We supply welding equipment to machine builders, who put it into their own cells. They need a six-axis arm for MIG/MAG welding, on its own pedestal, that reaches across a two-station table and works in between fixture clamps. Hoses and cables that catch on clamps are their main complaint. Some builders discard the pedestal and use their own riser, so the mounting pattern is fixed. The cell has spatter, grinding dust and occasional splashes. Cabinet and welding source stand apart.

The maker is a medium-sized machinery firm with machining, sheet metal, welding, painting and assembly. It can call on moulders, foundries, forges, gear cutters, extruders, heat treaters and electronics suppliers.

| Item | Target or limit |
|---|---|
| Payload | 6 kg |
| Reach, main axis to wrist centre | 1.8 m |
| Swing about main axis | at least 300° |
| Speed, three main axes / wrist axes | at least 140 / 250°/s |
| Repeatability | ±0.1 mm |
| Width of the last 400 mm before the wrist | at most 220 mm |
| Anchored footprint | at most 0.7 × 1.1 m |
| Robot's mounting face above floor | 400 to 550 mm |
| Mass with feeder, torch and full spool | at most 500 kg |
| Supply | 220 V |
| Protection of motors, gear cases, forearm | IP54 |
| Feeder mount / spool mount carries | 15 / 20 kg |
| Riser pattern | four M16 on a 300 mm square |
| Tool face | 55 mm spigot, 45 mm recess, six M4 on a 63 mm circle |
| Wire spool | 270 × 100 mm, 52 mm bore |
| Torch | 36 mm keyed shank, 20 mm cable, 21 mm rear plug |
| Volume | 300 a year |
| Factory cost without cabinet, source, feeder and torch | at most €9,500 |

## Design

**What 6 kg at 1.8 m asks of the joints**

The shoulder stands 195 mm ahead of the main axis, the lower arm is 700 mm long, and the wrist lies 900 mm ahead of the elbow pivot and 200 mm above it. Reach is 195 + 700 + √(900² + 200²) = 1,817 mm.

I place the tool's 6 kg 200 mm ahead of the wrist centre and 100 mm off the roll axis. I estimate 39 kg for the lower arm, 32 for elbow and feeder, 14 for the forearm and 3.5 for the wrist. Stretched level, J2 holds 9.81 × (39×0.35 + 32×0.75 + 14×1.33 + 3.5×1.65 + 6×1.82) ≈ 720 N·m.

**One arm, without a parallel link**

A parallel link would bring the J3 drive, about 13 kg, down to the shoulder and take 13 × 9.81 × 0.7 = 89 N·m off J2. A cycloidal reducer rated at 784 N·m carries the full load anyway by this estimate, so the rod and its bearings would only add cost. J3 sits at the elbow.

Repeatability decides the reducer type. Three arcminutes of play in a planetary gearhead at J1 would be 1.6 mm at full reach. J1 to J3 get cycloidal reducers, J4 to J6 strain-wave units.

**Torque, axis by axis**

Of J1 to J3 I ask full speed in half a second, stretched out, with the motor's rotor included. For the wrist axes, holding the tool decides.

- J1 turns about 130 kg·m² at 6.1 rad/s²: 800 N·m, against a peak of 1,225.
- J2 needs 720 to hold and 530 to accelerate: 1,250, against 1,960.
- J3 holds 200 and peaks near 370, against 336 rated and 1,000 peak.
- J4 and J5 hold 6 × 9.81 × 0.22 plus 2 for the wrist, 15 N·m, against 51 and 21.
- J6 holds 6 × 9.81 × 0.1 = 6 N·m, against 15.

J1 and J2 use the same type of 2 kW motor, and J5 and J6 the same type of 200 W motor. This keeps the bought list short. In normal motion, J2's 1,250 N·m and the arm's 95 kg, carried 195 mm ahead of the main axis, put about 1,430 N·m on the base. Across the 424 mm diagonal that pulls 3.4 kN on one M16 bolt, which in grade 12.9 yields at about 170 kN.

**Two wrist motors in a 220 mm gap**

The limit leaves 110 mm each side of the centre. The J5 reducer's flange ends at 66 mm, and a 104 mm motor behind it would reach 170. Both motors therefore lie crosswise inside the fork, behind the wrist, and drive by belts under side covers. The fork is 2 × (66 + 0.8 + 25.5) = 185 mm wide. Belts of 765 and 610 mm put the motors 68 mm apart, so their 60 mm frames pass each other.

J5 takes its belt straight to its reducer. J6's belt turns a shaft on the J5 axis, then a mitre pair beside the cable's way and a spur pair whose larger gear surrounds it. The price is that J5's motion also turns J6's train, which the controller must correct.

**The torch cable sets the bores**

Beside the fork, the 20 mm cable would leave 15 mm of the gap for its swing and for clearance. It goes inside: from the feeder through J4, between the prongs and out through J6. The wrist bore is 30 mm and the guide hose 24 mm inside, so the 21 mm plug can be pulled through from the front when a torch is changed.

J4 must also pass two 9 mm motor leads beside the 27 mm hose. Together they measure 36.7 mm across in a 37 mm acetal sleeve. That sets the hollow reducer, with its 41 mm bore, and puts the J4 motor to one side on a 20:40 belt.

**Turning over a bundle of leads**

J1's motor stands off its axis and drives through a 36:100 gear pair, so the leads rise through the reducer in a lined steel tube. J1 turns ±165°. A 0.75 m loop in the base takes that at 220° per metre; I specify cable good for 360°. At J4, two turns of lead round the hose take ±150°.

Outside the castings, the trunk runs in one 29 mm conduit, clamped on both sides of J2 and J3. Two sealed connectors on the base's rear plate join these leads to the cabinet; gas and welding current go straight to the feeder.

**Iron up to the elbow, aluminium beyond**

A kilogram at the wrist costs J2 16 N·m; in the turret it costs nothing. Base, turret and lower arm are ductile iron, which is stiffer for the same section. Elbow, neck, fork and wrist are A356 aluminium, aged to T6.

All are sand-cast. Dies for so many large cored shapes would have to be paid off over 300 robots a year, and sand patterns cost far less. The shapes carry draft, and 3 mm of stock on most machined faces. Opposed seats, such as the fork's two wrist seats, are finished in one set-up so that they line up.

Flat covers and brackets are laser-cut and need no tooling. Gears are hobbed and case-hardened. Shafts, plates with pilots and the tool flange are turned.

**Stops that take a runaway**

I estimate 85 kN at the stops when J1 or J2 overruns at full speed and load; this is still to be tested. Each stop is a 42CrMo4 bush with a 32 mm spigot in a bored seat. At J2 the lug strikes 12 mm above the seat, where the 28 mm bush with its 13.5 mm hole has a section modulus of 2,039 mm³: 85,000 × 12 / 2,039 = 500 MPa in bending, against a yield of about 750. The M12 screw's preload and the notch at the bush's foot come on top, and must be worked out before release. A polyurethane sleeve cushions slow touches only.

**Pedestal, spool and feeder**

The pedestal is a welded bridge with a bolted top plate: 15 mm feet, 425 mm walls and a 20 mm top make 460 mm. Closing its sides in the same 20 mm plate would add 91 kg and break the mass limit.

The spool hangs on the turret, where its 16 kg does not load J2. At the upper fixing screw of its 10 mm post, 200 N acting 69 mm out and 55 mm to the rear gives about 27 MPa. The feeder sits behind the elbow in line with J4, so the torch cable starts straight. In the worst pose, with the forearm pointing steeply up, its 150 N acts 104 mm from the edge of the shelf that carries it. The 5 mm bracket then sees 60 MPa, even without its strut. Phenolic posts and the feeder's own insulating case keep the welding voltage off the arm.

**Assembly and service**

The J1 reducer goes into the upturned turret, then the base and guide tube from below. Arm, elbow, neck and fork follow outward, each on a pilot and a ring of screws. The J4 belt goes in by a covered window before its pulleys. Slotted motor plates tension all three belts, and J4's has two jack screws as well.

The elbow's plugs come out with their cover. Gauge slots set the zeros of five axes and a pin sets J5's. Grease ports are M8 × 1.

**Check against the brief**

- Payload 6 kg: not shown yet. On estimated masses J2 has only 8% of its rating in hand at full stretch, and a feeder of the full 15 kg would use up nearly all of that. The masses must be worked out from the models; if the torque they give exceeds the rating, J2 needs a larger reducer.
- Reach: met, 1,817 mm.
- Swing: met, 330°.
- Speed: met, 160°/s at the slowest main axis and 294°/s at the slowest wrist axis. J1's 175°/s takes 2,980 of its motor's 3,000 rpm. Lifting at full stretch and 160°/s takes 720 × 2.79 = 2.0 kW at J2 before losses, so its 2 kW motor can do that only in short strokes.
- Repeatability: to be tested; I estimate ±0.08 mm.
- Width: met, 185 mm.
- Footprint: met, 570 × 940 mm.
- Mounting face: met, 460 mm.
- Mass: met, 435 kg by estimate.
- Supply: met, all six axis motors are 220 V.
- IP54: to be tested. Seals, gaskets and O-rings close most joints of the named parts, but at J5 and J6 the reducers' outputs depend on the sealing they are bought with. Both are therefore bought sealed, as J4's is. The fixed joints left bare, such as the fork's on the neck, must get sealant at assembly, J4's motor plate once its belt is taut; the model doesn't call for it yet. The motors' order must name IP54 too. The cable way from the turret's saddle into the base is open and only drains. Whether the polyurethane conduit stands spatter has to be tried.
- Feeder and spool mounts: met, at 60 and 27 MPa against S235's yield of 235.
- Riser pattern, tool face, spool and torch fits: met, with four 18 mm holes on a 300 mm square; 55 mm spigot, 45 mm recess and six M4 on 63 mm; a 51 mm hub in the spool's 52 mm bore; a 36 mm keyed clamp and the 24 mm hose.
- Cost: not costed; parts and labour must be added up against the €9,500 before release. Sand castings, flat laser-cut plates, shared motor types and the missing parallel link serve it.

Accepted weak spot: the stop sleeves must be renewed after a crash. Still open: the J4 sleeve has no room for thicker leads, and its 0.3 mm of play needs largest diameters agreed with the suppliers of leads and hose.

Two needs are missed, and can't stay so:

- The gas hose and the wire conduit hang free behind the arm, where clamps can catch them. The hose must go into the lower arm beside the welding lead, and the conduit must be held clear of the clamps, to be tried over J2's and J3's full travel. The collision switch's lead, loose along the torch, must be tied down.
- The gas hose and welding lead keep their slack in loops on the floor, where someone can trip. Both loops must be kept out of the walkway, on a builder's own riser too; whether they run out freely over J1's swing has to be tried.

The model that follows has none of these remedies yet. Both misses hold up release: the loops because people can fall, the hose, the conduit and the switch's lead because catching on clamps is your builders' main complaint.

design.py (build123d, millimetres) builds the pieces and their assembly, and ends with product, the parts list, where each made piece names the folder of its shop programs. Its other words: bodies: what moves as one, the first standing still; joins: how the copies of a body hold; joints: a tree, each at 0 in the pose drawn; couples: gears, screws, belts and cables; cables: drawn only; order: each copy with the way it comes from, and how far; show: about six seconds of the product at work; stands: false if it is held, hung or bolted down; mounted: what a wall, door or bench holds; yearly: how many are made in a year; spec: the ratings, loads, sizes and flows of such a product; drives: what moves each axis; tools: tool points with their payload; tolerances: datums, sizes and fits that matter, by piece. Part 1 of 6:

FILE: design.py
"""Six-axis MIG/MAG welding robot with a hollow wrist: 6 kg, 1.8 m reach, on its pedestal.

Each link has its own frame: x forward, y to the robot's left, z up."""

import functools
import math
from typing import NamedTuple

from build123d import *


FRONT, REAR, LEFT, RIGHT, UP, DOWN = (1, 0, 0), (-1, 0, 0), (0, 1, 0), (0, -1, 0), (0, 0, 1), (0, 0, -1)
PITCH = {3: 0.5, 4: 0.7, 5: 0.8, 6: 1, 8: 1.25, 10: 1.5, 12: 1.75, 16: 2}
TAP_DRILL = {3: 2.5, 4: 3.3, 5: 4.2, 6: 5, 8: 6.8, 10: 8.5, 12: 10.2, 16: 14}
CLEARANCE = {3: 3.4, 4: 4.5, 5: 5.5, 6: 6.6, 8: 9, 10: 11, 12: 13.5, 16: 18}
HEAD = {3: 5.5, 4: 7, 5: 8.5, 6: 10, 8: 13, 10: 16, 12: 18, 16: 24}
COUNTERBORE = {3: 6.5, 4: 8, 5: 10, 6: 11, 8: 15, 10: 18, 12: 20, 16: 34}
STOCK = 3  # on cast faces that are machined
DRAFT = 2
PRINT = 20  # how far a core reaches out of its casting
LEAD = 0.5  # lead-in of bores and spigots
EDGE_BREAK = 0.5  # on plates that are too large to tumble
PLAY = 0.04  # comes off a spigot or shaft that slides into its seat
CLOSE = 0.02  # the same, on the three pilots that centre a motor in its reducer; pilots and seats are gauged and cut to size
TIGHT = 0.02  # interference of the 6811's outer ring
PIN_PRESS, PIN_SLIP = -0.01, 0.02  # of a dowel's reamed hole
KEY_DEPTHS = {2: (1.2, 1), 3: (1.8, 1.4), 4: (2.5, 1.8), 5: (3, 2.3), 6: (3.5, 2.8)}  # DIN 6885, by the key's width: in the shaft, in the hub


def on(point, out):
    """The plane through a point that faces out."""
    return Plane(point, x_dir=LEFT if out[0] else FRONT, z_dir=out)


def polar(r, angle):
    return r * math.cos(math.radians(angle)), r * math.sin(math.radians(angle))


def circle(n, pcd, start=0):
    return tuple(polar(pcd / 2, start + 360 * k / n) for k in range(n))


def grid(w, h):
    return tuple((i * w / 2, j * h / 2) for i, j in ((1, 1), (-1, 1), (-1, -1), (1, -1)))


def flipped(spots):
    """The same spots, seen from the other side."""
    return tuple((u, -v, *rest) for u, v, *rest in spots)


class Bolts(NamedTuple):
    """A set of screws on a joint face: where, which thread, how long, and how thick is what they clamp."""
    spots: tuple
    m: int
    length: float
    grip: float

    @property
    def depth(self):
        return math.ceil(self.length - self.grip + 2 * PITCH[self.m])

    def heads(self, face):
        return [face.location * Pos(u, v, self.grip) for u, v in self.spots]

    def threads(self, face):
        return [thread(self.m, face.from_local_coords((u, v, 0)), face.from_local_coords((u, v, -self.depth))) for u, v in self.spots]


def thread(d, start, end, pitch=None, male=False):
    return {"male": male, "d": d, "pitch": pitch or PITCH[d], "from": list(start), "to": list(end)}


class Motor(NamedTuple):
    """A servo motor. stator, brake and encoder: how far behind the flange face each ends."""
    frame: float
    pilot: float
    spigot: float
    flange: float
    stator: float
    brake: float
    encoder: float
    cap: float
    shaft: float
    reach: float
    key: float
    bolts: Bolts


class Cycloid(NamedTuple):
    """A cycloidal reducer. flange and length are counted from its output face."""
    output: float
    pilot: float
    rim: float
    flange: tuple
    length: float
    hollow: float
    case_bolts: Bolts
    output_bolts: Bolts


# ---------------------------------------------------------------- axes
SHOULDER_OUT, SHOULDER_UP, LOWER_ARM, ELBOW_UP, FOREARM, FLANGE_OUT = 195, 440, 700, 200, 900, 125
POSE = {"J1": -84, "J2": -6, "J3": 24.5, "J4": 0, "J5": 71.5, "J6": 0}
RANGE = {"J1": (-165, 165), "J2": (-70, 135), "J3": (-85, 75), "J4": (-150, 150), "J5": (-125, 125), "J6": (-220, 220)}
ZERO_SLOT, ZERO_AT = (4, 4, 8), {"J1": -90, "J2": 0, "J3": -30, "J4": 90, "J6": 75}  # width, depth, length; at an axis' zero a gauge blade lies in the slots of both its links
J5_ZERO_PIN, J5_ZERO_AT = 4, polar(44, 37.5)  # a gauge pin goes through the right prong into the wrist
ZERO_PLUG = (5, 5)  # a set screw, with sealant, shuts that hole afterwards

# ---------------------------------------------------------------- pedestal
PED_W, PED_L, PED_H, PED_FRONT, PED_WALL = 550, 720, 460, -300, 20
FOOT_W, FOOT_L, FOOT_OUT, FOOT_T, TOP_T = 570, 140, 110, 15, 20
PED_MID, WALL_H = PED_FRONT + PED_L / 2, PED_H - TOP_T - FOOT_T
GUSSET_X, GUSSET_FOOT, GUSSET_TIP, GUSSET_H, GUSSET_T = 128, 100, 12, 405, 10
BAR_L, BAR_W = 510, 50  # bars that take the top plate's bolts
BAR_IN = PED_WALL + BAR_W / 2
TOP_DRAIN = 40  # drains the base, and lets a key at J1's drain plug
ANCHORS = Bolts(tuple((x, 50) for x in (-222, -74, 74, 222)), 16, 37, FOOT_T + 3)
TOP_BOLTS = Bolts(tuple((x, y) for x in (-198, -66, 66, 198) for y in (BAR_IN - PED_L / 2, PED_L / 2 - BAR_IN)), 12, 40, TOP_T)

# ---------------------------------------------------------------- motors and reducers: catalogue sizes
MOTOR_130 = Motor(130, 110, 6, 12, 135, 175, 205, 84, 22, 55, 6, Bolts(circle(4, 145, 45), 8, 25, 12))
MOTOR_110 = Motor(110, 95, 5, 12, 125, 162, 190, 84, 19, 55, 6, Bolts(circle(4, 130, 45), 8, 25, 12))
MOTOR_400W = Motor(60, 50, 3, 6.5, 85, 113, 135, 58, 14, 25, 5, Bolts(circle(4, 70, 45), 5, 12, 6.5))
MOTOR_200W = MOTOR_400W._replace(stator=58, brake=84, encoder=104)
RV1 = Cycloid(170, 202, 250, (24, 42), 68, 79, Bolts(circle(12, 228, 15), 10, 35, 18), Bolts(circle(8, 140, 22.5), 12, 40, 22))
RV2 = Cycloid(160, 190, 222, (26, 44), 76, 44, Bolts(circle(12, 206, 15), 8, 30, 18), Bolts(circle(12, 132, 15), 10, 40, 22))
RV3 = Cycloid(118, 136, 159, (20, 35), 65, 38, Bolts(circle(12, 148, 15), 6, 30, 15), Bolts(circle(8, 92, 22.5), 8, 35, 20))
RV1_RATIO, RV2_RATIO, RV3_RATIO, WAVE4_RATIO, WAVE5_RATIO, WAVE6_RATIO = 36.75, 101, 105, 50, 50, 30
GASKET_T, GASKET_GAP = 1, 0.8  # as cut, and as squeezed
CORD, CORD_GROOVE = 2, (2.65, 1.55)  # O-rings; width and depth of their grooves
J1_FACE_RING, HUB_FACE_RING = 112, 60  # bores of the O-rings in the reducers' output faces
PILOT_DEPTH = 4  # of a reducer's output in its link

# ---------------------------------------------------------------- base and J1
BASE_R, BASE_H, BASE_WALL, FOOT_R, PAD_T = 178, 120, 10, 34, 20
BASE_BOLTS = Bolts(grid(300, 300), 16, 40, PAD_T)  # mounting face: four 18 holes on a 300 square
BASE_DOWEL, BASE_DOWELS = (10, 24), ((154, 118), (154, -118))
DOWEL_FLOAT = 2  # one dowel locates the base; the other only clocks it, in a slot that leaves it this far each way along their line
EYE_HOLES = grid(236, 336)  # for four DIN 580 M10 eyes, whose 45 rings turn 6 clear of the drum; the robot is slung with its arm folded over them
FOOT_ROOT, FOOT_CORNER = (81, 81, 67), (100, 174, 12)
FOOT_RIB, FOOT_RIB_H = ((160, 57, 6), (194, 55, 6)), 64  # one on each side of a foot: its ends, along the foot and across it, and its height in the drum's wall
DRAINS, J1_DRAIN = circle(4, 270, 45), (0, -50)  # of the deck, and of J1's grease
TUNNEL_X, TUNNEL_W, TUNNEL_H = -250, 230, 92
DECK_UNDER, DECK_TOP = 72, 94
PANEL, PANEL_Z, PANEL_WINDOW = (218, 74, 5), 46, (194, 42)
PANEL_BOLTS = Bolts(tuple((u, v) for u in (-99, 0, 99) for v in (-29.5, 29.5)), 5, 12, PANEL[2] + GASKET_GAP)
POWER_SOCKET, SIGNAL_SOCKET = (-48.5, 113, 82), (58.5, 93, 60)  # heavy connector housings of sizes 16B and 10B: place, length of flange and of cut-out
SOCKET_W, SOCKET_T, SOCKET_CUTOUT = 43, 4, 35
POWER_BOLTS, SIGNAL_BOLTS = (Bolts(grid(length - 10, 32), 4, 8, SOCKET_T) for _, length, _ in (POWER_SOCKET, SIGNAL_SOCKET))
STOP_X, STOP_BOSS = -212, (50, 32)
TUBE_D, TUBE_BORE, TUBE_TOP, TUBE_FLANGE, LINER_BORE = 55, 47, 220, (88, 6), 42
TUBE_BOLTS = Bolts(circle(4, 76), 5, 16, TUBE_FLANGE[1])
EARTH_X, EARTH_BOLT = -67, Bolts(((0, 0),), 5, 10, 1)
J1_MODULE, J1_PINION_TEETH, J1_GEAR_TEETH = 1.5, 36, 100
J1_MOTOR_X, J1_MOTOR_Z = -J1_MODULE * (J1_PINION_TEETH + J1_GEAR_TEETH) / 2, 228
GEAR_Z, GEAR_T, GEAR_BORE, GEAR_DISH = 170, 16, 66, 104
GEAR_BOLTS = Bolts(circle(6, 82), 5, 14, 8)
PINION_Z, PINION_FACE, PINION_HUB, PINION_L = 171, 18, 36, 50
SHAFT_WASHER, WASHER_SPIGOT, WASHER_DISH = (30, 3), 1.5, 2  # the screw's head lies in the dish, and runs 2 clear of the reducer
PINION_POCKET, PINION_WELL = (60, 53), (44, 8)  # bore and depth; the pocket narrows under the teeth, so that the threads of the reducer's case stay blind
PINION_CORED = 34  # what the core leaves open about the pinion's axis
J1_SEAL = (TUBE_D, 72, 8)
SEAL_BOSS, SEAL_BOSS_TOP, LINER_CAP, CAP_GAP = 78, 227, (70, 4), 2  # a cast boss lifts the seal's gap off the saddle's floor, and the liner's cap roofs it

# ---------------------------------------------------------------- turret and J2
SKIRT_R, SKIRT_Z, DOME_Z, CHAMBER_TOP = 187, 123, 208, 190
J1_SEAT = DECK_TOP + RV1.flange[1]
ARM_FACE = -70  # both reducers' output faces
J2_SEAT, J2_PLATE_Y, RING_R, RING_Y, RING_BORE = ARM_FACE + RV2.flange[1], 30, 120, 75, 204
SADDLE_Y, SADDLE_WALL, SADDLE_FRONT = 88, 14, 92
SADDLE = ((90, 184, 12), (90, 338, 12), (-22, 300, 45), (-76, 268, 20), (-86, 184, 12))
LEAD_CLAMP, LEAD_CLAMP_AT, LEAD_CLAMP_BOLT = (16.5, 23), (14, 322), Bolts(((0, 0),), 6, 25, SADDLE_WALL)  # bore, and its distance from the wall
SADDLE_DRAIN, SADDLE_DRAIN_AT = 9, (56, 219.5)  # through both cheeks, level with the saddle's floor
LUG_R, LUG_Z, LUG_W, LUG_ROOT_W = 240, 95, 44, 84
LUG_ROOT = ((160, SKIRT_Z + 2, 4), (222, SKIRT_Z + 2, 5), (226, 139, 6), (160, 186, 4))
REAR_PAD = -190
CHEEK_HOLES, UPRIGHT_HOLE = ((-12, 238), (23, 238), (23, 268), (-12, 268), (70, 233)), (122, 249)  # tapped, for the user's gear
PLATE_T, PLATE_PILOT = 16, 10
J2_PLATE, J2_PLATE_PILOT, J2_PLATE_BOLTS, J2_SEAL = 198, 168, Bolts(circle(8, 182, 22.5), 6, 25, PLATE_T), (40, 55, 8)
# An overrun of J1 or J2 at full speed, reach and load strikes with 85 kN: 130 MPa of shear in the spigot, 500 of bending in the bush (42CrMo4 QT, 750),
# 190 on its seat, 120 of shear in the J1 lug's root and 190 of bending in the J2 lug's. The sleeve cushions a touch at teaching speed, and is renewed after a crash.
BUFFER_D, BUFFER_L, STOP_BUSH, BUFFER_TIGHT = 44, 18, 28, 0.4  # a polyurethane sleeve, stretched onto a steel bush
STOP_SPIGOT, STOP_BOSS_R = (32, 14), 25  # the bush is screwed down on the floor of a bored seat, which takes the blow
STOP_BOSS_L = 45  # of the J2 and J3 stops, from the seat's face; the screw's hole stays blind
BUFFER_BOLT = Bolts(((0, 0),), 12, 50, BUFFER_L)
J2_BUFFER_R, J2_LUG_W, J3_BUFFER_R, J3_LUG_W, LUG_GAP = 137, 56, 104, 32, 6
LUG_HOLES = ((-16, J2_BUFFER_R + 1), (16, J2_BUFFER_R + 1))  # tapped, for a block that narrows J2's range
BATTERY_BOX, BATTERY_Z = (132, 94, 96), 174
HOOD, HOOD_AT, HOOD_WINDOW = (130, 112, 56), (26, 280), (0, 290)  # hood of the harness
BOX_WALL, BOX_IN = 4.5, 11
BOARD, BOARD_HOLES, BOARD_LIFT = (84, 56, 1.6), grid(76, 48), 8
BOARD_CORNER, BOARD_PLUG, BOARD_CELLS, HOLDER_HOLES = 2, (-33, 0), ((-14, 10), (-14, -10)), ((2.75, 6), (49.23, -6))  # AA holders, Keystone 2460
SPOOL_AT, SPOOL_D, SPOOL_BARREL, SPOOL_W, SPOOL_BORE, SPOOL_Y = (-123, 417), 270, 164, 100, 52, 112
POST_T, POST_X = 10, -68
POST_BOLTS = Bolts(((POST_X, 240), (POST_X, 270)), 10, 25, POST_T)
POST_TOP, TAB_TILT, TAB, CONDUIT_AT = (-218, 600), 12, (146, 92, 5), (102, 72)

# ---------------------------------------------------------------- lower arm
ARM_INNER, ARM_PARTING, ARM_WALL = -68, -76, 7
ARM_ROWS = ((0, -110, 110, -110), (70, -99, 96, -130), (140, -94, 68, -164), (210, -103, 50, -174), (280, -110, 41, -175), (350, -112, 36, -173),
            (420, -112, 33, -169), (490, -110, 33, -163), (560, -105, 38, -153), (630, -92, 53, -132), (700, -74, 74, -105))  # z, back, front, outer face
ARM_ROOM, GREASE_BOSS, FIXTURE_HOLES = (96, 613), 22, ((-56, 112), (-60, 606))
ARM_PAD_Y, ARM_PADS = -87, (160, 575)  # the wall is thicker under the lugs and clamps, up to the first of these heights and from the second
HOSE_CLAMPS, WELDING_CLAMPS, ARM_EARTH = ((2, 124), (-12, 600)), ((-38, 119), (-46, 598)), (30, 108)
LOW_HUB_R, LOW_HUB_Y, TOP_HUB_R, TOP_HUB_Y = 118, -116, 82, -110
LOW_SCOOP, TOP_SCOOP = ((0, 0, 94), (-12, 80, 60)), ((0, LOWER_ARM, 62), (-26, 620, 44))

# ---------------------------------------------------------------- elbow, J3 and J4
J3_SEAT, J3_PLATE_Y, ELBOW_HUB_R, ELBOW_WALL = ARM_FACE + RV3.flange[1], 40, 86, 8
J3_PLATE, J3_PLATE_PILOT, J3_PLATE_BOLTS, J3_SEAL = 166, 120, Bolts(circle(8, 152, 22.5), 6, 25, PLATE_T), (35, 50, 8)
WEB_ROWS = ((-30, -40, 70, 27), (10, -55, 122, 30), (50, -40, 170, 37), (90, 5, 212, 48), (130, 42, 228, 57), (170, 50, 232, 61), (200, 50, 232, 61))  # z, back, front, half width
TUBE_R, ELBOW_REAR, ELBOW_NOSE = 70, 40, 315
SHELF_Z = 92
SHELF_BOLTS = Bolts(((-48, -17), (-48, 17), (-16, -17), (-16, 17)), 8, 20, 5)
STRUT_FOOT, STRUT_TOP, STRUT_Y = (-112, 12), -244, 24
STRUT_BOLT = Bolts(((0, 0),), 8, 20, 5)
HOSE_BOSS, HOSE_BOSS_Y = (118, 136), -72
ELBOW_COVER, ELBOW_COVER_AT, ELBOW_COVER_Y = (130, 50, 42), (132, 110), 62
# The torch cable has a hose of its own from the rear plate to the prongs. The hose turns with the forearm, and dips under the two wrist leads where they share the J4 sleeve.
TORCH_GUIDE, GUIDE_DIP, GUIDE_X = (24, 27), 4.8, (30, 44, 196, 480, 690, 712)  # bore, outside; its ends, and where its bends begin and end
WRIST_LEAD, WRIST_LEAD_AT = 9, (4.8, 13)
BUNDLE = ((0, -GUIDE_DIP, TORCH_GUIDE[1] / 2), *((side * WRIST_LEAD_AT[0], WRIST_LEAD_AT[1], WRIST_LEAD / 2) for side in (1, -1)))
TIE, TIES_X = (7.6, 1.5), (206, 216)
TOP_BOSSES, TOP_BOSS_H, COIL_R = (66, 126), 9, 37  # the coil's clamp hangs under the rear boss
COIL_CLAMP_BOLT = Bolts(((0, 0),), 6, 20, 10.5)
# the trunk's plugs stand in a bulkhead on the elbow's cover, and come out of the window with it
ELBOW_WINDOW, BULKHEAD, BULKHEAD_SPOTS = (96, 36), (92, 34, 4), {"J4": (-35, 6), "feeder": (-12, -6), "J3": (12, -6), "J3 encoder": (35, 6)}
BULKHEAD_BOLTS, SPACER, SPACER_SEAT = Bolts(((-14, 10), (33, -10)), 4, 10, BULKHEAD[2]), (7, 60), 28
REAR_PLATE, REAR_BOLTS, GROMMET = (128, 4), Bolts(circle(6, 112, 30), 4, 12, 4 + GASKET_GAP), (TORCH_GUIDE[1] + 0.2, 32, 40, 4)
J4_MOTOR_Y, J4_PLATE_X, SLIDE_T, SLOT_WASHER = 104, 225, 6, (4.3, 12, 1.6)
J4_SLIDE, J4_SLIDE_BOLTS = (62, 92), Bolts(grid(32, 78), 4, 14, SLIDE_T + SLOT_WASHER[2])
J4_LEDGE, JACK_Z, JACK_EAR, JACK_SCREW = TUBE_R + 0.5, 54, 12, (3, 20)  # two screws in the plate's ears push it off the ledge and tension the belt
J4_COVER, J4_COVER_AT, J4_WINDOW = (62, 86, 4), (266, 106), (46, 52)
J4_COVER_BOLTS = Bolts(grid(46, 72), 4, 12, J4_COVER[2] + GASKET_GAP)
WAVE4_SEAT, WAVE4_PILOT, WAVE4_RIM, WAVE4_OUT, WAVE4_FACE, WAVE4_SHAFT, WAVE4_KEY = 291, (110, 22), 142, 108, 321, (41, 50), 4
WAVE4_BOLTS, NECK_BOLTS = Bolts(circle(12, 130, 15), 5, 30, 18), Bolts(circle(8, 66, 22.5), 6, 25, 12)
J4_SLEEVE = (37, 40, 50, 228)  # bore, outside, collar, rear end
FEEDER, FEEDER_AT, FEEDER_SPLIT = (235, 162, 155), (-112, 24, 107), 15
BRACKET, BRACKET_AT = (246, 150, 5), (-127, 30)
FEEDER_BOLTS = Bolts(((-210, -30), (-210, 70), (-135, -30), (-105, 70)), 6, 25, FEEDER_AT[2] - SHELF_Z)
COUPLER_AT, COUPLER_BOLTS = (-48, 88), Bolts(((-24, 0), (24, 0)), 4, 10, BRACKET[2])

# ---------------------------------------------------------------- belts: HTD 5M, 9 wide
BELT_PITCH, BELT_W, BELT_BACK, PITCH_LINE = 5, 9, 1.7, 0.57
GROOVE_DEPTH, GROOVE_ROOT, GROOVE_FLANK, GROOVE_TIP = 2.16, 1.56, 7, 0.5  # the HTD 5M pulley groove: depth, root radius, angle of each flank, tip radius
MOTOR_TEETH, J4_TEETH, J5_TEETH, J6_TEETH, J5_BELT, J6_BELT = 20, 40, 28, 20, 765, 610
TEETH_FROM, TEETH_W, PULLEY_FLANGE = 15.5, 11, 2  # from the motor's face


def tip_radius(teeth):
    return round(teeth * BELT_PITCH / (2 * math.pi) - PITCH_LINE, 2)


def motor_x(belt, teeth):
    """Where a wrist motor stands when its belt is taut."""
    free = belt - (MOTOR_TEETH + teeth) * BELT_PITCH / 2
    return round(FOREARM - math.sqrt((free / 2) ** 2 - WRIST_MOTOR_Z ** 2))


# ---------------------------------------------------------------- forearm
NECK_R, NECK_FRONT, NECK_FLANGE_R, NECK_SPIGOT, NECK_WALL = 61, 476, 73, (96, 4), 7
FORK_BOLTS = Bolts(circle(6, 135, 30), 5, 20, 10)
FORK_DOWEL, FORK_DOWEL_AT = (6, 16), (62, 0)  # clocks the fork to the neck's zero slot
FORK_Y, BELLY_Y, FORK_ROOM_Y, GAP_Y, WRIST_MOTOR_Y, WRIST_MOTOR_Z = 66, 60, 49, 53, 57, 46
ARCH = ((494, 14, 14), (650, -200, -200), (FOREARM, 0, 56), (846, 112, -58), (615, -324, 420), (546, 51, 40), (494, 54, 14))
BELLY = ((497, -31, 17), (683, -704, -680), (880, -14, 26), (700, 30, 20), (497, 30, 17))
FORK_ROOM = ((520, -22, 12), (683, -5, 12), (683, 72, 12), (615, -324, 413), (544, 51, 33), (520, 54, 12))
GAP_ROOT = 706  # flat, for the grommet's rim
GAP = ((GAP_ROOT + 21, 21, 21), (GAP_ROOT + 21, -21, 21), (815, -8, GAP_Y - 8), (975, 8 - GAP_Y, 8), (975, GAP_Y - 8, 8), (815, 8, GAP_Y - 8))
J5_MOTOR_X, J6_MOTOR_X = motor_x(J5_BELT, J5_TEETH), motor_x(J6_BELT, J6_TEETH)
SLIDE = ((23, 23, 8), (-23, 23, 8), (-39, 12, 8), (-39, -12, 8), (-23, -23, 8), (23, -23, 8), (39, 0, 8))
SLIDE_BOLTS, SLIDE_TRAVEL = Bolts(((-39, 12), (-39, -12), (39, 0)), 4, 14, SLIDE_T + SLOT_WASHER[2]), 3
COVER_H, COVER_WALL, COVER_BEVEL = 25.5, 3.5, 7
FORK_GROMMET = (TORCH_GUIDE[1], 32, 40, 10)
NECK_CLAMP, NECK_CLAMP_X, NECK_CLAMP_ANGLE = (J4_SLEEVE[0], 39), 470, 240  # holds the hose and the wrist leads in the neck's mouth; its stud is set in sealant
COVER_BOLTS = Bolts(((497, 13), (500, 58), (612, 86), (716, 73), (772, -12), *((FOREARM + u, v) for u, v in (polar(46, 75), polar(46, 0), polar(46, -75)))), 4, 20, 12)

# ---------------------------------------------------------------- wrist
CHEEK_R, CHEEK_Y, SLOT_Y, SLOT_FLOOR, WRIST_R, WRIST_END = 46, 51, 15, 38, 53, 90
CHEEK_SWEEP = 152  # both sides are faced on this circle about J5, which takes in all of the round body that swings between the prongs
WRIST_BORE = 30  # the torch cable's way, from the slot to the torch
WAVE5_SEAT, WAVE5_RIM, WAVE5_PILOT, WAVE5_OUT, WAVE5_FACE = 60, (79, 6), 62, 46, 30
WAVE5_BOLTS, CHEEK_BOLTS = Bolts(circle(6, 71, 30), 4, 12, WAVE5_RIM[1]), Bolts(circle(6, 28), 4, 20, 10)
CHEEK_BORE, CAP_Y, CAP_T, CAP_SHOULDER, TRUNNION_PILOT = 40, 17, 4, 37, 5
BEARING_6811, BEARING_608, BEARING_688, PRONG_SHOULDER = (55, 72, 9), (8, 22, 7), (8, 16, 5), 55
JOURNAL, FLOAT = BEARING_6811[0] - 0.02, 1  # the trunnion slides in its bearing: the J5 reducer alone locates the wrist along its axis
TRUNNION_BOLTS = Bolts(circle(6, 48, 30), 3, 25, 16)
MITRE_TEETH, MITRE_BACK, MITRE_PIN, MITRE_PIN_Z, PULLEY_KEY = 20, 20, (2.5, 16), 16, (2, 10)
J6_PINION_TEETH, J6_GEAR_TEETH, J6_GEAR_X, J6_GEAR_FACE, GEAR_ROOM = 19, 48, 50, 8, 46
MITRE_Y = -(J6_PINION_TEETH + J6_GEAR_TEETH) / 2
QUILL_D, QUILL_COLLAR, QUILL_SCREW_X, WRIST_GREASE_X = 22, (24, 3.5), 30, 63
GREASE_WAY, GREASE_WAYS = 6.5, ((-25.5, 13.5), (-25.5, -13.5))  # beside the quill, from the mitre gears' room to the spur gears'
WAVE6_PILOT, WAVE6_END, WAVE6_OUT, WAVE6_FACE, WAVE6_SHAFT, WAVE6_KEY = (92, 18), 118, 76, 110, (33, 38), 3
WAVE6_RING, FLANGE_RING = -6, 50
WAVE6_BOLTS, FLANGE_BOLTS = Bolts(circle(12, 99), 3, 25, 18), Bolts(circle(6, 64), 4, 16, 7.5)
J6_SEAL, CABLE_BUSH = (32, 42, 4), (WRIST_BORE, 35, 8, 39, 1.5)  # the bush: bore, outside, length, collar and its thickness
BUSH_X = GEAR_ROOM - J6_SEAL[2]
SLEEVE_HEAD, SLEEVE_TIGHT = (35, 7), 0.05  # the J6 sleeve is pressed into the tool flange
FLANGE_D, FLANGE_PILOT, FLANGE_SPIGOT, FLANGE_RECESS = 74, (46, 3), (55, 3), (45, 4)  # tool face: 55 spigot, 45 H7 recess, six M4, one 4 H7 pin hole
TOOL_BOLTS = Bolts(circle(6, 63, 30), 4, 25, 17)
DOWEL, FLANGE_DOWEL = (4, 10), circle(1, 63, 17)
FLANGE_DOWEL_ZONE = 0.025  # position tolerance of that hole and of the flange's pilot, measured on every piece

# ---------------------------------------------------------------- torch
TORCH_CABLE, POWER_PIN, POWER_GRIP, FEEDER_OUTLET = 20, (16, 22), (21, 16), 12  # the cable's pin goes first through the arm, and plugs into the feeder
ADAPTER_D, ADAPTER_END = 74, 145
TORCH_POST, TORCH_POST_Z = (40, 12, 80), -22
POST_SCREWS, POST_DOWELS = Bolts(((-14, TORCH_POST_Z), (14, TORCH_POST_Z)), 5, 25, 13), ((-6, TORCH_POST_Z), (6, TORCH_POST_Z))
CLAMP_X, CLAMP_T, CLAMP_R, SHANK_D, SHANK_KEY = ADAPTER_END + TORCH_POST[2], 20, 25, 36, 5
CLAMP_EAR, CLAMP_SLIT, CLAMP_SCREW, CLAMP_SCREW_AT = (22, 40), 2, Bolts(((0, 0),), 5, 20, 12), 33
TORCH_BODY, TORCH_NUT, NECK_BEND, NECK_ANGLE, NOZZLE = (262, 312, 334), 357, 385, 30, (62, 126)

# ---------------------------------------------------------------- fittings
FITTING_BOLTS, FITTING_BEND, FITTING_LEG, FITTING_HOLE = Bolts(grid(46, 46), 4, 10, 5), 38, 56, 36
HOSE_D = 29  # the trunk's conduit, a polyurethane spiral hose of bore 27: its seven leads are 24 across, and fill 57 % of it
PLUG_H, PLUG_LEG, SOCKET_H = 34, 42, 5
LEAD_PLUG, LEAD_PLUG_X, INLINE_PLUG = (13, 34, 17), 21.5, (18, 40)
PLUG_NECK, PLUG_NUT = (14, 12), (17, 3)
CLAMP_STUD, CLAMP_BOSS, BASE_CLAMP_X = Bolts(((0, 0),), 8, 10, 0), 12, -145
BASE_CLAMP, HOSE_CLAMP, WELDING_CLAMP = (36, 44), (HOSE_D, 38), (14, 36)  # bore, and its distance from the wall
GLAND_L, SHAFT_BOLT = 24, Bolts(((0, 0),), 6, 30, 15)
J1_PLUGS = ((40, 48), (40, -48))  # grease inlet and vent
DOME_HOLES = grid(140, 256) + grid(224, 200)[::3]  # for the fixture's screws


# ================================================================ shapes and features
CUTS = []  # what is machined on the piece in hand, in order; its programs are written from this


def spans(circles, inset=0):
    """For circles (u, v, r) taken anticlockwise, r < 0 in a hollow: where the taut outline round them meets, tops and leaves each."""
    circles = [(u, v, r - inset) for u, v, r in circles]
    normals = [math.atan2(b[1] - a[1], b[0] - a[0]) - math.acos((a[2] - b[2]) / math.dist(a[:2], b[:2])) for a, b in zip(circles, circles[1:] + circles[:1])]
    out = []
    for k, (u, v, r) in enumerate(circles):
        way = math.copysign(1, r)
        sweep = way * ((way * (normals[k] - normals[k - 1])) % math.tau)
        out.append([(u + r * math.cos(normals[k - 1] + f * sweep), v + r * math.sin(normals[k - 1] + f * sweep)) for f in (0, 0.5, 1)])
    return out


def contour(circles, inset=0):
    if len(circles) == 1:
        return Wire.make_circle(circles[0][2] - inset, Plane((*circles[0][:2], 0)))
    arcs = spans(circles, inset)
    return Wire([e for a, b in zip(arcs, arcs[1:] + arcs[:1]) for e in (Edge.make_three_point_arc(*a), Edge.make_line(a[2], b[0]))])


def rounded(corners):
    """The circles that round the corners (u, v, r) of a polygon, taken anticlockwise."""
    out = []
    for a, b, c in zip(corners[-1:] + corners[:-1], corners, corners[1:] + corners[:1]):
        p, q = (Vector(*a[:2]) - Vector(*b[:2])).normalized(), (Vector(*c[:2]) - Vector(*b[:2])).normalized()
        centre = Vector(*b[:2]) + (p + q) * (b[2] / abs(p.cross(q).Z))
        out.append((centre.X, centre.Y, math.copysign(b[2], q.cross(p).Z)))
    return tuple(out)


def oblong(w, h, r, u=0, v=0):
    return tuple((u + a, v + b, r) for a, b in grid(w - 2 * r, h - 2 * r))


def mirrored(circles):
    return flipped(circles)[::-1]


def sketch(plane, circles, inset=0):
    return plane * Face(contour(circles, inset))


def drafted(plane, circles, height, edge=0, draft=DRAFT, inset=0):
    """An outline drawn from the parting plane to a height on either side of it, with draft and a rounded edge."""
    if height < 0:
        return drafted(Plane(plane.origin, plane.x_dir, -plane.z_dir), mirrored(circles), -height, edge, draft, inset)
    face = Face(contour(circles, inset))
    solid = Solid.extrude_taper(face if face.normal_at().Z > 0 else -face, (0, 0, height), draft)
    return plane * (solid.fillet(edge, solid.faces().sort_by(Axis.Z)[-1].edges()) if edge else solid)


def slab(circles, right, left, edge=0, draft=DRAFT, inset=0, y=0):
    """A side outline (x, z, r) drawn both ways across a link from its parting at y."""
    plane = on((0, y, 0), RIGHT)
    halves = [drafted(plane, circles, y - to, edge, draft, inset) for to in (right, left) if to != y]
    return halves[0].fuse(*halves[1:]).clean() if len(halves) > 1 else halves[0]


def lathe(profile, plane=Plane.XY):
    """The half section (r, z), or (r, z, radius) at a rounded corner, turned about the plane's normal."""
    face = Face(Wire.make_polygon([(p[0], 0, p[1]) for p in profile]))
    for r, z, radius in (p for p in profile if len(p) == 3):
        face = face.fillet_2d(radius, [face.vertices().sort_by_distance((r, 0, z))[0]])
    return plane * Solid.revolve(face, 360, Axis.Z)


def stepped(outside, inside=(), edge=LEAD, root=0):
    """The half section of a round piece from its steps (d, from, to), outside and inside, with every proud edge chamfered and the roots rounded."""
    out = [(d / 2, z) for d, a, b in outside for z in (a, b)]
    points = out + ([(d / 2, z) for d, a, b in inside for z in (a, b)][::-1] or [(0, out[-1][1]), (0, out[0][1])])
    profile = []
    for a, b, c in zip(points[-1:] + points[:-1], points, points[1:] + points[:1]):
        p, q = Vector(*a) - Vector(*b), Vector(*c) - Vector(*b)
        size = min(edge, p.length / 3, q.length / 3)
        proud = q.cross(p).Z > 0 and b[0] > 0 and size >= 0.15
        profile += [(round(b[0] + w.X / w.length * size, 3), round(b[1] + w.Y / w.length * size, 3)) for w in (p, q)] if proud else [(*b, root) if root and b[0] and min(p.length, q.length) > 3 * root else b]
    return profile


def turned(outside, inside=(), edge=LEAD, root=0):
    CUTS.append({"cut": "turn", "profile": stepped(outside, inside, edge, root)})
    add(lathe(CUTS[-1]["profile"]))


def groove(d, z, name="O-ring groove"):
    width, depth = CORD_GROOVE
    CUTS.append({"cut": "groove", "name": name, "d": d, "z": z - width / 2, "width": width, "depth": depth})
    add(lathe([(d / 2 - depth, z - width / 2), (d / 2 + 1, z - width / 2), (d / 2 + 1, z + width / 2), (d / 2 - depth, z + width / 2)]), mode=Mode.SUBTRACT)


def rod(plane, d, start, end, mode=Mode.ADD):
    add(Solid.make_cylinder(d / 2, abs(end - start), plane.offset(min(start, end))), mode=mode)


def block(plane, circles, start, end, mode=Mode.ADD):
    extrude(sketch(plane.offset(start), circles), end - start, dir=plane.z_dir, mode=mode)


def facing(name, plane, w, h, over=STOCK + 2):
    """A pad machined flat."""
    CUTS.append({"cut": "face", "name": name, "plane": plane, "w": w, "h": h, "over": over})
    add(Solid.make_box(w, h, over, plane.shift_origin(plane.from_local_coords((-w / 2, -h / 2, 0)))), mode=Mode.SUBTRACT)


def bore(name, plane, d, depth, cored=0, fit=True, over=0, island=0, in_line=False):
    """A round seat below a face; over is the stock that stands above that face, cored the hole that is there before.
    island: what stays in its middle. in_line: it is finished from behind, together with the seat that faces it."""
    CUTS.append({"cut": "bore", "name": name, "plane": plane, "d": d, "depth": depth, "cored": cored, "fit": fit, "over": over, "island": island, "in_line": in_line})
    if in_line:
        CUTS.append({"cut": "fine_bore", "name": f"{name}, in line", "plane": on(plane.offset(-depth).origin, tuple(-plane.z_dir)), "d": d, "depth": depth})
    mouth = [(d / 2, -LEAD), (d / 2 + LEAD, 0)] if fit else [(d / 2, over)]
    add(lathe([(island / 2, -depth), (d / 2, -depth), *mouth, (island / 2, mouth[-1][1])], plane), mode=Mode.SUBTRACT)


def pocket(name, plane, circles, depth, fit=False):
    CUTS.append({"cut": "pocket", "name": name, "plane": plane, "circles": circles, "depth": depth, "fit": fit})
    block(plane, circles, -depth, 0, Mode.SUBTRACT)


def slot(name, plane, ends, width, depth):
    """One pass of an end mill, from one end to the other."""
    CUTS.append({"cut": "slot", "name": name, "plane": plane, "ends": ends, "width": width, "depth": depth})
    block(plane, tuple((*end, width / 2) for end in ends), -depth, 0, Mode.SUBTRACT)


def zero_slot(joint, face, rim, angle=None, length=ZERO_SLOT[2]):
    width, depth, _ = ZERO_SLOT
    slot(f"{joint} zero slot", face, [polar(r, ZERO_AT[joint] if angle is None else angle) for r in (rim + width, rim - depth + width / 2)], width, length)


def sink(plane, spots, profile):
    add([plane * Pos(u, v) * lathe(profile) for u, v in spots], mode=Mode.SUBTRACT)


def drilled(name, plane, spots, d, depth, flat=False, over=0):
    CUTS.append({"cut": "drill", "name": name, "plane": plane, "spots": spots, "d": d, "depth": depth, "flat": flat, "over": over})
    sink(plane, spots, [(0, -depth - (0 if flat else 0.3 * d)), (d / 2, -depth), (d / 2, over), (0, over)])


def reamed(name, plane, spots, d, depth):
    """For a pin; the drill's hole goes on beyond the reamer's."""
    core, deep = round(d - 0.2, 1), depth + 1
    CUTS.append({"cut": "ream", "name": name, "plane": plane, "spots": spots, "d": d, "core": core, "depth": depth, "deep": deep, "over": 0})
    sink(plane, spots, [(0, -deep - 0.3 * core), (core / 2, -deep), (core / 2, -depth), (d / 2, -depth), (d / 2, 0), (0, 0)])


def dowelled(name, face, spots, pin, fit):
    reamed(name, face, spots, pin[0] + fit, pin[1] / 2 + 1)


def threaded(name, plane, spots, m, depth, through=False, pitch=None, over=0, deep=0):
    """Tapped holes: the thread at its major diameter, and the tap drill's hole beyond it."""
    core, pitch = m - pitch if pitch else TAP_DRILL[m], pitch or PITCH[m]
    deep = deep or depth + (1 if through else 2 * pitch)
    CUTS.append({"cut": "tap", "name": name, "plane": plane, "spots": spots, "m": m, "pitch": pitch, "core": core, "depth": depth, "deep": deep, "through": through, "over": over})
    floor = [(0, -deep), (m / 2, -deep)] if through else [(0, -deep - 0.3 * core), (core / 2, -deep), (core / 2, -depth), (m / 2, -depth)]
    sink(plane, spots, [*floor, (m / 2, over), (0, over)])


def tapped(name, face, bolts, through=0):
    threaded(name, face, bolts.spots, bolts.m, through or bolts.depth, bool(through))


def cleared(name, face, bolts, sunk=0, under=0):
    """Clearance holes in what the screws clamp onto a joint face, counterbored if their heads lie sunk."""
    if sunk:
        drilled(f"{name}, counterbores", face.offset(bolts.grip + sunk), bolts.spots, COUNTERBORE[bolts.m], sunk, flat=True)
    drilled(name, face.offset(bolts.grip), bolts.spots, CLEARANCE[bolts.m], bolts.grip + under + 0.5)


def holes(plane, spots, d, depth):
    """Plain holes: cut with the outline, or part of something bought."""
    sink(plane, spots, [(0, -depth), (d / 2, -depth), (d / 2, 0), (0, 0)])


def blend(part, radius):
    """Rounds the corners where the body added last meets what was there."""
    fillet(sorted(part.edges(Select.NEW), key=lambda edge: tuple(round(v, 2) for v in edge @ 0.5)), radius)


def involute(module, teeth, backlash):
    """One tooth as (radius, half angle) from root to tip."""
    pitch = module * teeth / 2
    base, root = pitch * math.cos(math.radians(20)), pitch - 1.25 * module
    roll = lambda r: math.sqrt(max(r / base, 1) ** 2 - 1) - math.acos(min(base / r, 1))
    radii = [max(root, base) + (pitch + module - max(root, base)) * (k / 4) ** 1.5 for k in range(5)]
    return [(r, (math.pi * module / 2 - backlash) / (2 * pitch) + roll(pitch) - roll(r)) for r in [root] * (root < base) + radii]


def gear_outline(module, teeth, backlash=0.08):
    """Involute teeth, 20 degrees, with one on +x."""
    flank, step, edges = involute(module, teeth, backlash), math.tau / teeth, []
    at = lambda r, a: Vector(r * math.cos(a), r * math.sin(a))
    for k in range(teeth):
        for way in (-1, 1):
            points = [at(r, k * step + way * a) for r, a in flank]
            edges += [Edge.make_spline(points[-5:])] + [Edge.make_line(*points[:2])] * (len(points) > 5)
        (root, foot), (tip, land) = flank[0], flank[-1]
        edges.append(Edge.make_three_point_arc(*(at(tip, k * step + a) for a in (-land, 0, land))))
        edges.append(Edge.make_three_point_arc(*(at(root, k * step + a) for a in (foot, step / 2, step - foot))))
    return Wire.combine(edges)[0]


def hobbed(module, teeth, start, end):
    CUTS.append({"cut": "hob", "module": module, "teeth": teeth, "from": start, "to": end})
    gaps = Face(Wire.make_circle(module * (teeth / 2 + 2)), [gear_outline(module, teeth)])
    extrude(Pos(0, 0, start) * gaps, end - start, dir=UP, mode=Mode.SUBTRACT)


def keyway(d, w, start, end, corner=0):
    """For a parallel key, DIN 6885; in a hub that is quenched its corners are rounded, and lie clear above the key."""
    top = d / 2 + KEY_DEPTHS[w][1] + 0.2 * bool(corner)
    CUTS.append({"cut": "broach", "w": w, "to": top, "from": start, "end": end, "corner": corner})
    way = Solid.make_box(top, w, end - start, Plane((0, -w / 2, start)))
    add(way.fillet(corner, way.edges().filter_by(Axis.Z).group_by(Axis.X)[-1]) if corner else way, mode=Mode.SUBTRACT)


def key_on(d, w, start, end, turn=0):
    """The key that a bought shaft comes with, on the side of +x."""
    add(Rot(0, 0, turn) * Solid.make_box(w - KEY_DEPTHS[w][0] + 1, w - 0.02, end - start, Plane((d / 2 - 1, 0.01 - w / 2, start))))


def buffer_spots(joint, radius, lug, zero):
    """Where the two buffers stand about a joint, (x, z), so that the lug meets them one degree past its range."""
    past = math.degrees(math.asin((lug + BUFFER_D) / 2 / radius)) + 1
    way = 1 if zero < 0 else -1
    return tuple(polar(radius, zero + way * a) for a in (RANGE[joint][0] - past, RANGE[joint][1] + past))


J2_BUFFERS = tuple((SHOULDER_OUT + x, SHOULDER_UP + z) for x, z in buffer_spots("J2", J2_BUFFER_R, J2_LUG_W, 90))
J3_BUFFERS = buffer_spots("J3", J3_BUFFER_R, J3_LUG_W, -90)


# ================================================================ castings as they leave the sand
@functools.cache
def base_body():
    floor = on((0, 0, -STOCK), UP)
    with BuildPart() as base:
        add(drafted(floor, ((0, 0, BASE_R),), BASE_H + STOCK, 3, 1.5))
        add(drafted(floor, oblong(150, TUNNEL_W, 12, TUNNEL_X + 75 - STOCK - 1), TUNNEL_H + STOCK - 2, 8, 1.5))
        blend(base, 10)
        u, v, r = FOOT_CORNER
        foot = drafted(floor, (FOOT_ROOT, (v, u, r), (*BASE_BOLTS.spots[0], FOOT_R), (u, v, r)), PAD_T + 2 * STOCK, 4, 3)
        slope = Plane((FOOT_RIB[0][0], 0, FOOT_RIB_H), z_dir=(FOOT_RIB_H - PAD_T, 0, FOOT_RIB[1][0] - FOOT_RIB[0][0]))
        ribs = [Rot(0, 0, 45) * drafted(floor, outline, FOOT_RIB_H + STOCK, draft=1.5).split(slope, Keep.BOTTOM) for outline in (FOOT_RIB, flipped(FOOT_RIB))]
        with PolarLocations(0, 4):
            add([foot, *ribs])
        add(drafted(on((STOP_X, 0, TUNNEL_H - 6), UP), oblong(56, 56, 8), 6 + STOCK, 2, 3))
        add(drafted(on((0, 0, BASE_H), DOWN), ((0, 0, BASE_R - BASE_WALL - 4),), BASE_H - DECK_TOP + 4, 8, 3), mode=Mode.SUBTRACT)
        add(drafted(on((0, 0, DECK_TOP - 8), UP), ((0, 0, RV1.output / 2 + 11),), 8 + PILOT_DEPTH + STOCK, 2, 10))
    return base.part


@functools.cache
def base_cores():
    """The room under the deck, and the tunnel to the connector plate."""
    floor = on((0, 0, -STOCK), UP)
    with BuildPart() as room:
        for outline, height, edge in ((((0, 0, BASE_R - BASE_WALL),), DECK_UNDER + 4, 10), (oblong(130, TUNNEL_W - 2 * BASE_WALL - 2, 8, TUNNEL_X + 65 + 16), DECK_UNDER + 2, 5)):
            add([drafted(floor, outline, height + STOCK, edge), drafted(floor, outline, -PRINT)])
        add(drafted(on((0, 0, DECK_UNDER + 8), DOWN), ((0, 0, RV1.output / 2 - 1),), 8 + STOCK, 2, 10), mode=Mode.SUBTRACT)
        add(drafted(on((STOP_X, 0, TUNNEL_H), DOWN), ((0, 0, STOP_BOSS[0] / 2 + 3),), STOP_BOSS[1], 3, 6), mode=Mode.SUBTRACT)
    return (room.part,)


@functools.cache
def turret_body():
    ring = (SHOULDER_OUT, SHOULDER_UP)
    upright = ((118, 165, 22), (140, 165, 22), (*ring, RING_R), (66, 352, -30))
    dome = lathe([(0, SKIRT_Z - 6), (SKIRT_R, SKIRT_Z, 3), (SKIRT_R, 156, 8), (178, 164, 8), (174, 200, 26), (0, DOME_Z + 4)], Plane((0, 0, 0), LEFT, UP))
    with BuildPart() as shoulder:
        add(dome)
        add(slab(upright, J2_SEAT + 2, RING_Y, 7))
        blend(shoulder, 6)
    with BuildPart() as turret:
        add(dome)
        add(slab(SADDLE, -SADDLE_Y - STOCK, SADDLE_Y + STOCK, 4))
        blend(turret, 8)
        add(shoulder.part)
        add(slab(((*ring, RING_R - 3),), J2_SEAT - STOCK, 0, 2))
        add(slab(rounded([(REAR_PAD - STOCK - 2.5, SKIRT_Z + 1, 8), (-30, SKIRT_Z + 1, 8), (-30, J1_MOTOR_Z + STOCK + 2.5, 8), (REAR_PAD - STOCK - 2.5, J1_MOTOR_Z + STOCK + 2.5, 8)]), -68, 68, 2))
        add(slab(rounded([(192, LUG_Z, 5), (LUG_R - 15, LUG_Z, 8), (LUG_R, 138, 8), (178, 160, 5), (178, 128, 5), (192, 128, 4)]), -LUG_W / 2, LUG_W / 2, 3))
        add(slab(rounded(LUG_ROOT), -LUG_ROOT_W / 2, LUG_ROOT_W / 2, 2))
        for x, z in J2_BUFFERS:
            add(slab(((x, z, STOP_BOSS_R), ((x + 0.3 * ring[0]) / 1.3, (z + 0.3 * ring[1]) / 1.3, STOP_BOSS_R + 5)), J2_SEAT - STOCK, J2_SEAT + STOP_BOSS_L, 3))
        add(slab(rounded([(106, 222, 10), (168, 222, 10), (232, 312, 10), (106, 312, 10)]), RING_Y - 7, RING_Y + 1, 3, 20, y=RING_Y + 1), mode=Mode.SUBTRACT)
    return turret.part


@functools.cache
def turret_cores():
    """Under the dome, between the saddle's cheeks, and through the ring."""
    ring = on((SHOULDER_OUT, 0, SHOULDER_UP), LEFT)
    with BuildPart() as under:
        add(lathe([(0, 70), (SKIRT_R - 12, 100), (SKIRT_R - 12, 150, 8), (163, 160, 8), (160, CHAMBER_TOP - 1, 14), (RV1.rim / 2 + 7, CHAMBER_TOP + 1, 8), (RV1.rim / 2 + 4, J1_SEAT - STOCK, 3), (RV1.pilot / 2 - STOCK, J1_SEAT - STOCK),
                   (RV1.pilot / 2 - STOCK - 2, CHAMBER_TOP - STOCK, 5), (0, CHAMBER_TOP - STOCK)]))
        add(drafted(on((J1_MOTOR_X, 0, CHAMBER_TOP + 5), DOWN), ((0, 0, 43),), CHAMBER_TOP + 5 - 150, 6), mode=Mode.SUBTRACT)
        add(drafted(on((0, 0, 100), UP), ((0, 0, 79.5),), CHAMBER_TOP - STOCK - 100.5, 3, 0.5))
        add(slab(rounded([(136, 175, 6), (150, 175, 6), (228, 312, 12), (112, 312, 12), (112, 219, 10), (136, 205, 6)]), J2_SEAT + 14, RING_Y - 19, 5))
    with BuildPart() as saddle:
        add(slab(rounded([(-110, J1_MOTOR_Z + STOCK + 1, 8), (-28, J1_MOTOR_Z + STOCK + 1, 8), (-22, DOME_Z + 6, 8), (SADDLE_FRONT - 4, DOME_Z + 6, 10), (SADDLE_FRONT - 4, 368, 8), (-110, 368, 8)]), SADDLE_WALL - SADDLE_Y, SADDLE_Y - SADDLE_WALL, 5, 1.2))
        add(lathe([(0, DOME_Z), (SEAL_BOSS / 2 + 3, DOME_Z), (SEAL_BOSS / 2, SEAL_BOSS_TOP, 2), (0, SEAL_BOSS_TOP)]), mode=Mode.SUBTRACT)
        add(lathe([(0, 166), (20, 168, 6), (23, J1_MOTOR_Z + 10), (0, J1_MOTOR_Z + 10)], on((J1_MOTOR_X - 3, 0, 0), UP)))
    with BuildPart() as seat:
        add(lathe([(0, J2_SEAT - 28), (RV2.pilot / 2 - STOCK - 2, J2_SEAT - 28), (RV2.pilot / 2 - STOCK, 0), (RV2.pilot / 2 - STOCK - 0.2, 4), (J2_PLATE_PILOT / 2 - STOCK, 4), (J2_PLATE_PILOT / 2 - STOCK, J2_PLATE_Y + STOCK),
                   (RING_BORE / 2, J2_PLATE_Y + STOCK), (RING_BORE / 2 + 1.5, RING_Y), (RING_BORE / 2 + 0.5, RING_Y + 25), (0, RING_Y + 25)], ring))
    return under.part, saddle.part, seat.part


def arm_section(z, back, front, outer, wall=0):
    """Flat toward the turret, with drafted flanks and wide chamfers outside."""
    depth = ARM_INNER - outer
    lean, bevel = depth * math.tan(math.radians(3)), 0.32 * depth
    corners = [(front, ARM_INNER, 9), (back, ARM_INNER, 9), (back + lean, outer + bevel, 16), (back + lean + bevel, outer, 16), (front - lean - bevel, outer, 16), (front - lean, outer + bevel, 16)]
    return Pos(0, 0, z) * Face(contour(rounded(corners), wall))

@functools.cache
def arm_body():
    with BuildPart() as arm:
        loft([arm_section(*row) for row in ARM_ROWS])
        add(slab(((0, 0, LOW_HUB_R),), LOW_HUB_Y, ARM_FACE + PILOT_DEPTH + STOCK, 5, y=ARM_PARTING - 1))
        blend(arm, 4)
        add(slab(((0, LOWER_ARM, TOP_HUB_R),), TOP_HUB_Y, ARM_FACE + PILOT_DEPTH + STOCK, 5, y=ARM_PARTING - 1))
        blend(arm, 8)
        add(slab(oblong(J2_LUG_W, 26, 5, 0, J2_BUFFER_R + 1), ARM_INNER - 2, J2_SEAT - LUG_GAP, 3, y=ARM_INNER - 2))
        blend(arm, 4)
        add(slab(oblong(J3_LUG_W, 24, 5, 0, LOWER_ARM - J3_BUFFER_R - 1), ARM_INNER - 2, J3_SEAT - LUG_GAP, 3, y=ARM_INNER - 2))
        blend(arm, 4)
    return arm.part


@functools.cache
def arm_cores():
    """The hollow, and the two scoops by which it opens over the hubs."""
    with BuildPart() as room:
        loft([arm_section(*row, ARM_WALL) for row in ARM_ROWS])
        add(Solid.make_box(400, 400, ARM_ROOM[1] - ARM_ROOM[0], Plane((-200, -300, ARM_ROOM[0]))), mode=Mode.INTERSECT)
        for z in (ARM_PADS[0] - 100, ARM_PADS[1] + 100):
            block(on((0, ARM_PAD_Y + 20, z), FRONT), oblong(40, 200, 10), -200, 200, Mode.SUBTRACT)
        for scoop, bolts in ((LOW_SCOOP, RV2.output_bolts), (TOP_SCOOP, RV3.output_bolts)):
            add(slab(scoop, -190, ARM_FACE - bolts.grip - STOCK, 5, 1.5, inset=-2.5, y=-190))
    return (room.part,)


def web_section(z, back, front, half, wall=0):
    lean = half * math.tan(math.radians(8))
    corners = [(front, 0, 60), (front - lean, half, 18), (back + lean, half, 18), (back, 0, 60), (back + lean, -half, 18), (front - lean, -half, 18)]
    return Pos(0, 0, z) * Face(contour(rounded(corners), wall))


J4_AXIS = on((0, 0, ELBOW_UP), FRONT)


@functools.cache
def elbow_body():
    with BuildPart() as elbow:
        loft([web_section(*row) for row in WEB_ROWS])
        add(lathe([(0, ELBOW_REAR - STOCK - 2.5), (TUBE_R, ELBOW_REAR - STOCK, 3), (TUBE_R, WAVE4_SEAT + STOCK, 2), (0, WAVE4_SEAT + STOCK + 2.5)], J4_AXIS))
        blend(elbow, 10)
        add(slab(((0, 0, ELBOW_HUB_R),), J3_SEAT - STOCK, J3_PLATE_Y + STOCK, 2))
        blend(elbow, 6)
        add(slab(oblong(54, 104, 12, J4_PLATE_X + 20, ELBOW_UP), 0, J4_MOTOR_Y + 36, 6, 1.5))
        blend(elbow, 10)
        add(slab(oblong(22, 2 * JACK_Z + 20, 7, J4_PLATE_X - 3, ELBOW_UP), 0, J4_LEDGE + STOCK, 2))
        add(slab(rounded([(-64, 40, 6), (60, 40, 6), (60, SHELF_Z + STOCK + 1, 6), (-64, SHELF_Z + STOCK + 1, 6)]), -31, 31, 3))
        blend(elbow, 6)
        add(slab(((*STRUT_FOOT, 15), (-70, 14, 26)), -20, STRUT_Y + STOCK, 3))
        blend(elbow, 6)
        for x, z in J3_BUFFERS:
            add(slab(((x, z, STOP_BOSS_R), (0.75 * x, 0.75 * z, STOP_BOSS_R + 2)), J3_SEAT - STOCK, J3_SEAT + STOP_BOSS_L, 3))
        add(slab(oblong(68, 68, 14, *HOSE_BOSS), HOSE_BOSS_Y - STOCK, 0, 6))
        blend(elbow, 10)
        add(slab(oblong(ELBOW_COVER[0] + 7, ELBOW_COVER[1] + 7, 12, *ELBOW_COVER_AT), 0, ELBOW_COVER_Y + STOCK, 2))
        blend(elbow, 6)
        for x in TOP_BOSSES:
            add(lathe([(0, 0), (12, 0), (9, 14, 2), (0, 15)], on((x, 0, ELBOW_UP + TUBE_R - 6), UP)))
            blend(elbow, 3)
    return elbow.part


@functools.cache
def elbow_cores():
    """Through the tube, with the web's hollow and the belt's room; and through the hub."""
    with BuildPart() as room:
        add(lathe([(0, 10), (44, 11), (44, ELBOW_REAR + 14), (TUBE_R - ELBOW_WALL, ELBOW_REAR + 14, 5), (TUBE_R - ELBOW_WALL, J4_PLATE_X - 4, 5), (41, J4_PLATE_X - 4), (41, WAVE4_SEAT - WAVE4_PILOT[1] + 2),
                   (WAVE4_PILOT[0] / 2 - STOCK, WAVE4_SEAT - WAVE4_PILOT[1] + 2), (WAVE4_PILOT[0] / 2 - STOCK, WAVE4_SEAT + 30), (0, WAVE4_SEAT + 32)], J4_AXIS))
        loft([web_section(z, back + 22 * (z < 100), front - 6, half, ELBOW_WALL) for z, back, front, half in ((62, 62, 178, 38), *WEB_ROWS[3:6])])
        block(J4_AXIS, ((0, 0, 40), (J4_MOTOR_Y, 0, 26)), J4_PLATE_X + 7, J4_PLATE_X + 32)
    with BuildPart() as seat:
        add(lathe([(0, J3_SEAT - 25), (RV3.pilot / 2 - STOCK - 2, J3_SEAT - 25), (RV3.pilot / 2 - STOCK, -6), (J3_PLATE_PILOT / 2 - STOCK, -6), (J3_PLATE_PILOT / 2 - STOCK, 0), (J3_PLATE_PILOT / 2 - STOCK - 2, J3_PLATE_Y + 25), (0, J3_PLATE_Y + 25)], on((0, 0, 0), LEFT)))
    return room.part, seat.part


FOREARM_AXIS = on((0, 0, 0), FRONT)
NECK_REAR = WAVE4_FACE - PILOT_DEPTH


@functools.cache
def neck_body():
    with BuildPart() as neck:
        add(lathe([(0, NECK_REAR - 7), (NECK_R, NECK_REAR - 1.6), (NECK_R, 345, 100), (NECK_R - 1.5, 380, 100), (NECK_R - 2, 436, 50), (NECK_FLANGE_R, 463, 10),
                   (NECK_FLANGE_R, NECK_FRONT + 1.6), (NECK_SPIGOT[0] / 2 + 2, NECK_FRONT + 4.5), (NECK_SPIGOT[0] / 2 + 2, NECK_FRONT + 5.6), (0, NECK_FRONT + 11)]))
    return neck.part


@functools.cache
def neck_cores():
    floor, wall = WAVE4_FACE + NECK_BOLTS.grip, NECK_R - 1.5 - NECK_WALL
    with BuildPart() as room:
        add(lathe([(0, NECK_REAR - 32), (18, NECK_REAR - 30), (18, floor + 2), (wall, floor + 2, 5), (wall, 452, 8), (40, 466, 8), (40, NECK_FRONT + 40), (0, NECK_FRONT + 45)]))
    return (room.part,)


@functools.cache
def fork_body():
    with BuildPart() as fork:
        add(slab(ARCH, -FORK_Y - STOCK, FORK_Y + STOCK, 2))
        add(slab(BELLY, -BELLY_Y, BELLY_Y, 12))
        blend(fork, 6)
        add(lathe([(0, NECK_FRONT - STOCK - 2.5), (NECK_FLANGE_R, NECK_FRONT - STOCK), (NECK_FLANGE_R, 502, 5), (0, 506)], FOREARM_AXIS))
        blend(fork, 3)
        for side in (LEFT, RIGHT):
            split(bisect_by=on(Vector(side) * (FORK_Y + STOCK + 1.5), side), keep=Keep.BOTTOM)
    return fork.part


@functools.cache
def fork_cores():
    """The motors' room, the cable's way through it, and the gap between the prongs."""
    waist, wall = FORK_GROMMET[1] / 2, GAP_ROOT - FORK_GROMMET[3]
    with BuildPart() as room:
        add(slab(FORK_ROOM, -FORK_ROOM_Y, FORK_ROOM_Y, 4))
        add(lathe([(0, NECK_FRONT - 36), (38, NECK_FRONT - 35), (38, 484), (31, 500), (30, 516), (waist + 2, 530), (waist + 2, wall), (waist, wall), (waist, 720), (0, 720)], FOREARM_AXIS))
        add(extrude(sketch(Plane.XY.offset(-80), GAP), 190, dir=UP, mode=Mode.PRIVATE) & slab(oblong(290, 184, 10, 835, 15), -FORK_Y, FORK_Y))
    return (room.part,)


@functools.cache
def wrist_body():
    with BuildPart() as wrist:
        add(slab(((0, 0, CHEEK_R), (56, -14, 20), (56, 14, 20)), 1 - CHEEK_Y, CHEEK_Y - 1, 9))
        add(slab(((0, 0, 37),), -CHEEK_Y - STOCK, CHEEK_Y + STOCK, 2))
        blend(wrist, 2)
        add(lathe([(0, 30), (30, 30), (WRIST_R, 60, 20), (WRIST_R, WRIST_END + STOCK), (0, WRIST_END + STOCK + 2)], FOREARM_AXIS))
        blend(wrist, 6)
    return wrist.part


@functools.cache
def wrist_cores():
    """The slot for the torch cable, and the gear room."""
    with BuildPart() as room:
        add(slab(oblong(SLOT_FLOOR + 66, 132, 6, (SLOT_FLOOR - 66) / 2), -SLOT_Y, SLOT_Y, 4, 1.5))
    with BuildPart() as gears:
        add(lathe([(0, GEAR_ROOM + 16), (WAVE6_PILOT[0] / 2 - STOCK, GEAR_ROOM + 16, 8), (WAVE6_PILOT[0] / 2 - STOCK, WRIST_END + 45), (0, WRIST_END + 47)], FOREARM_AXIS))
    return room.part, gears.part
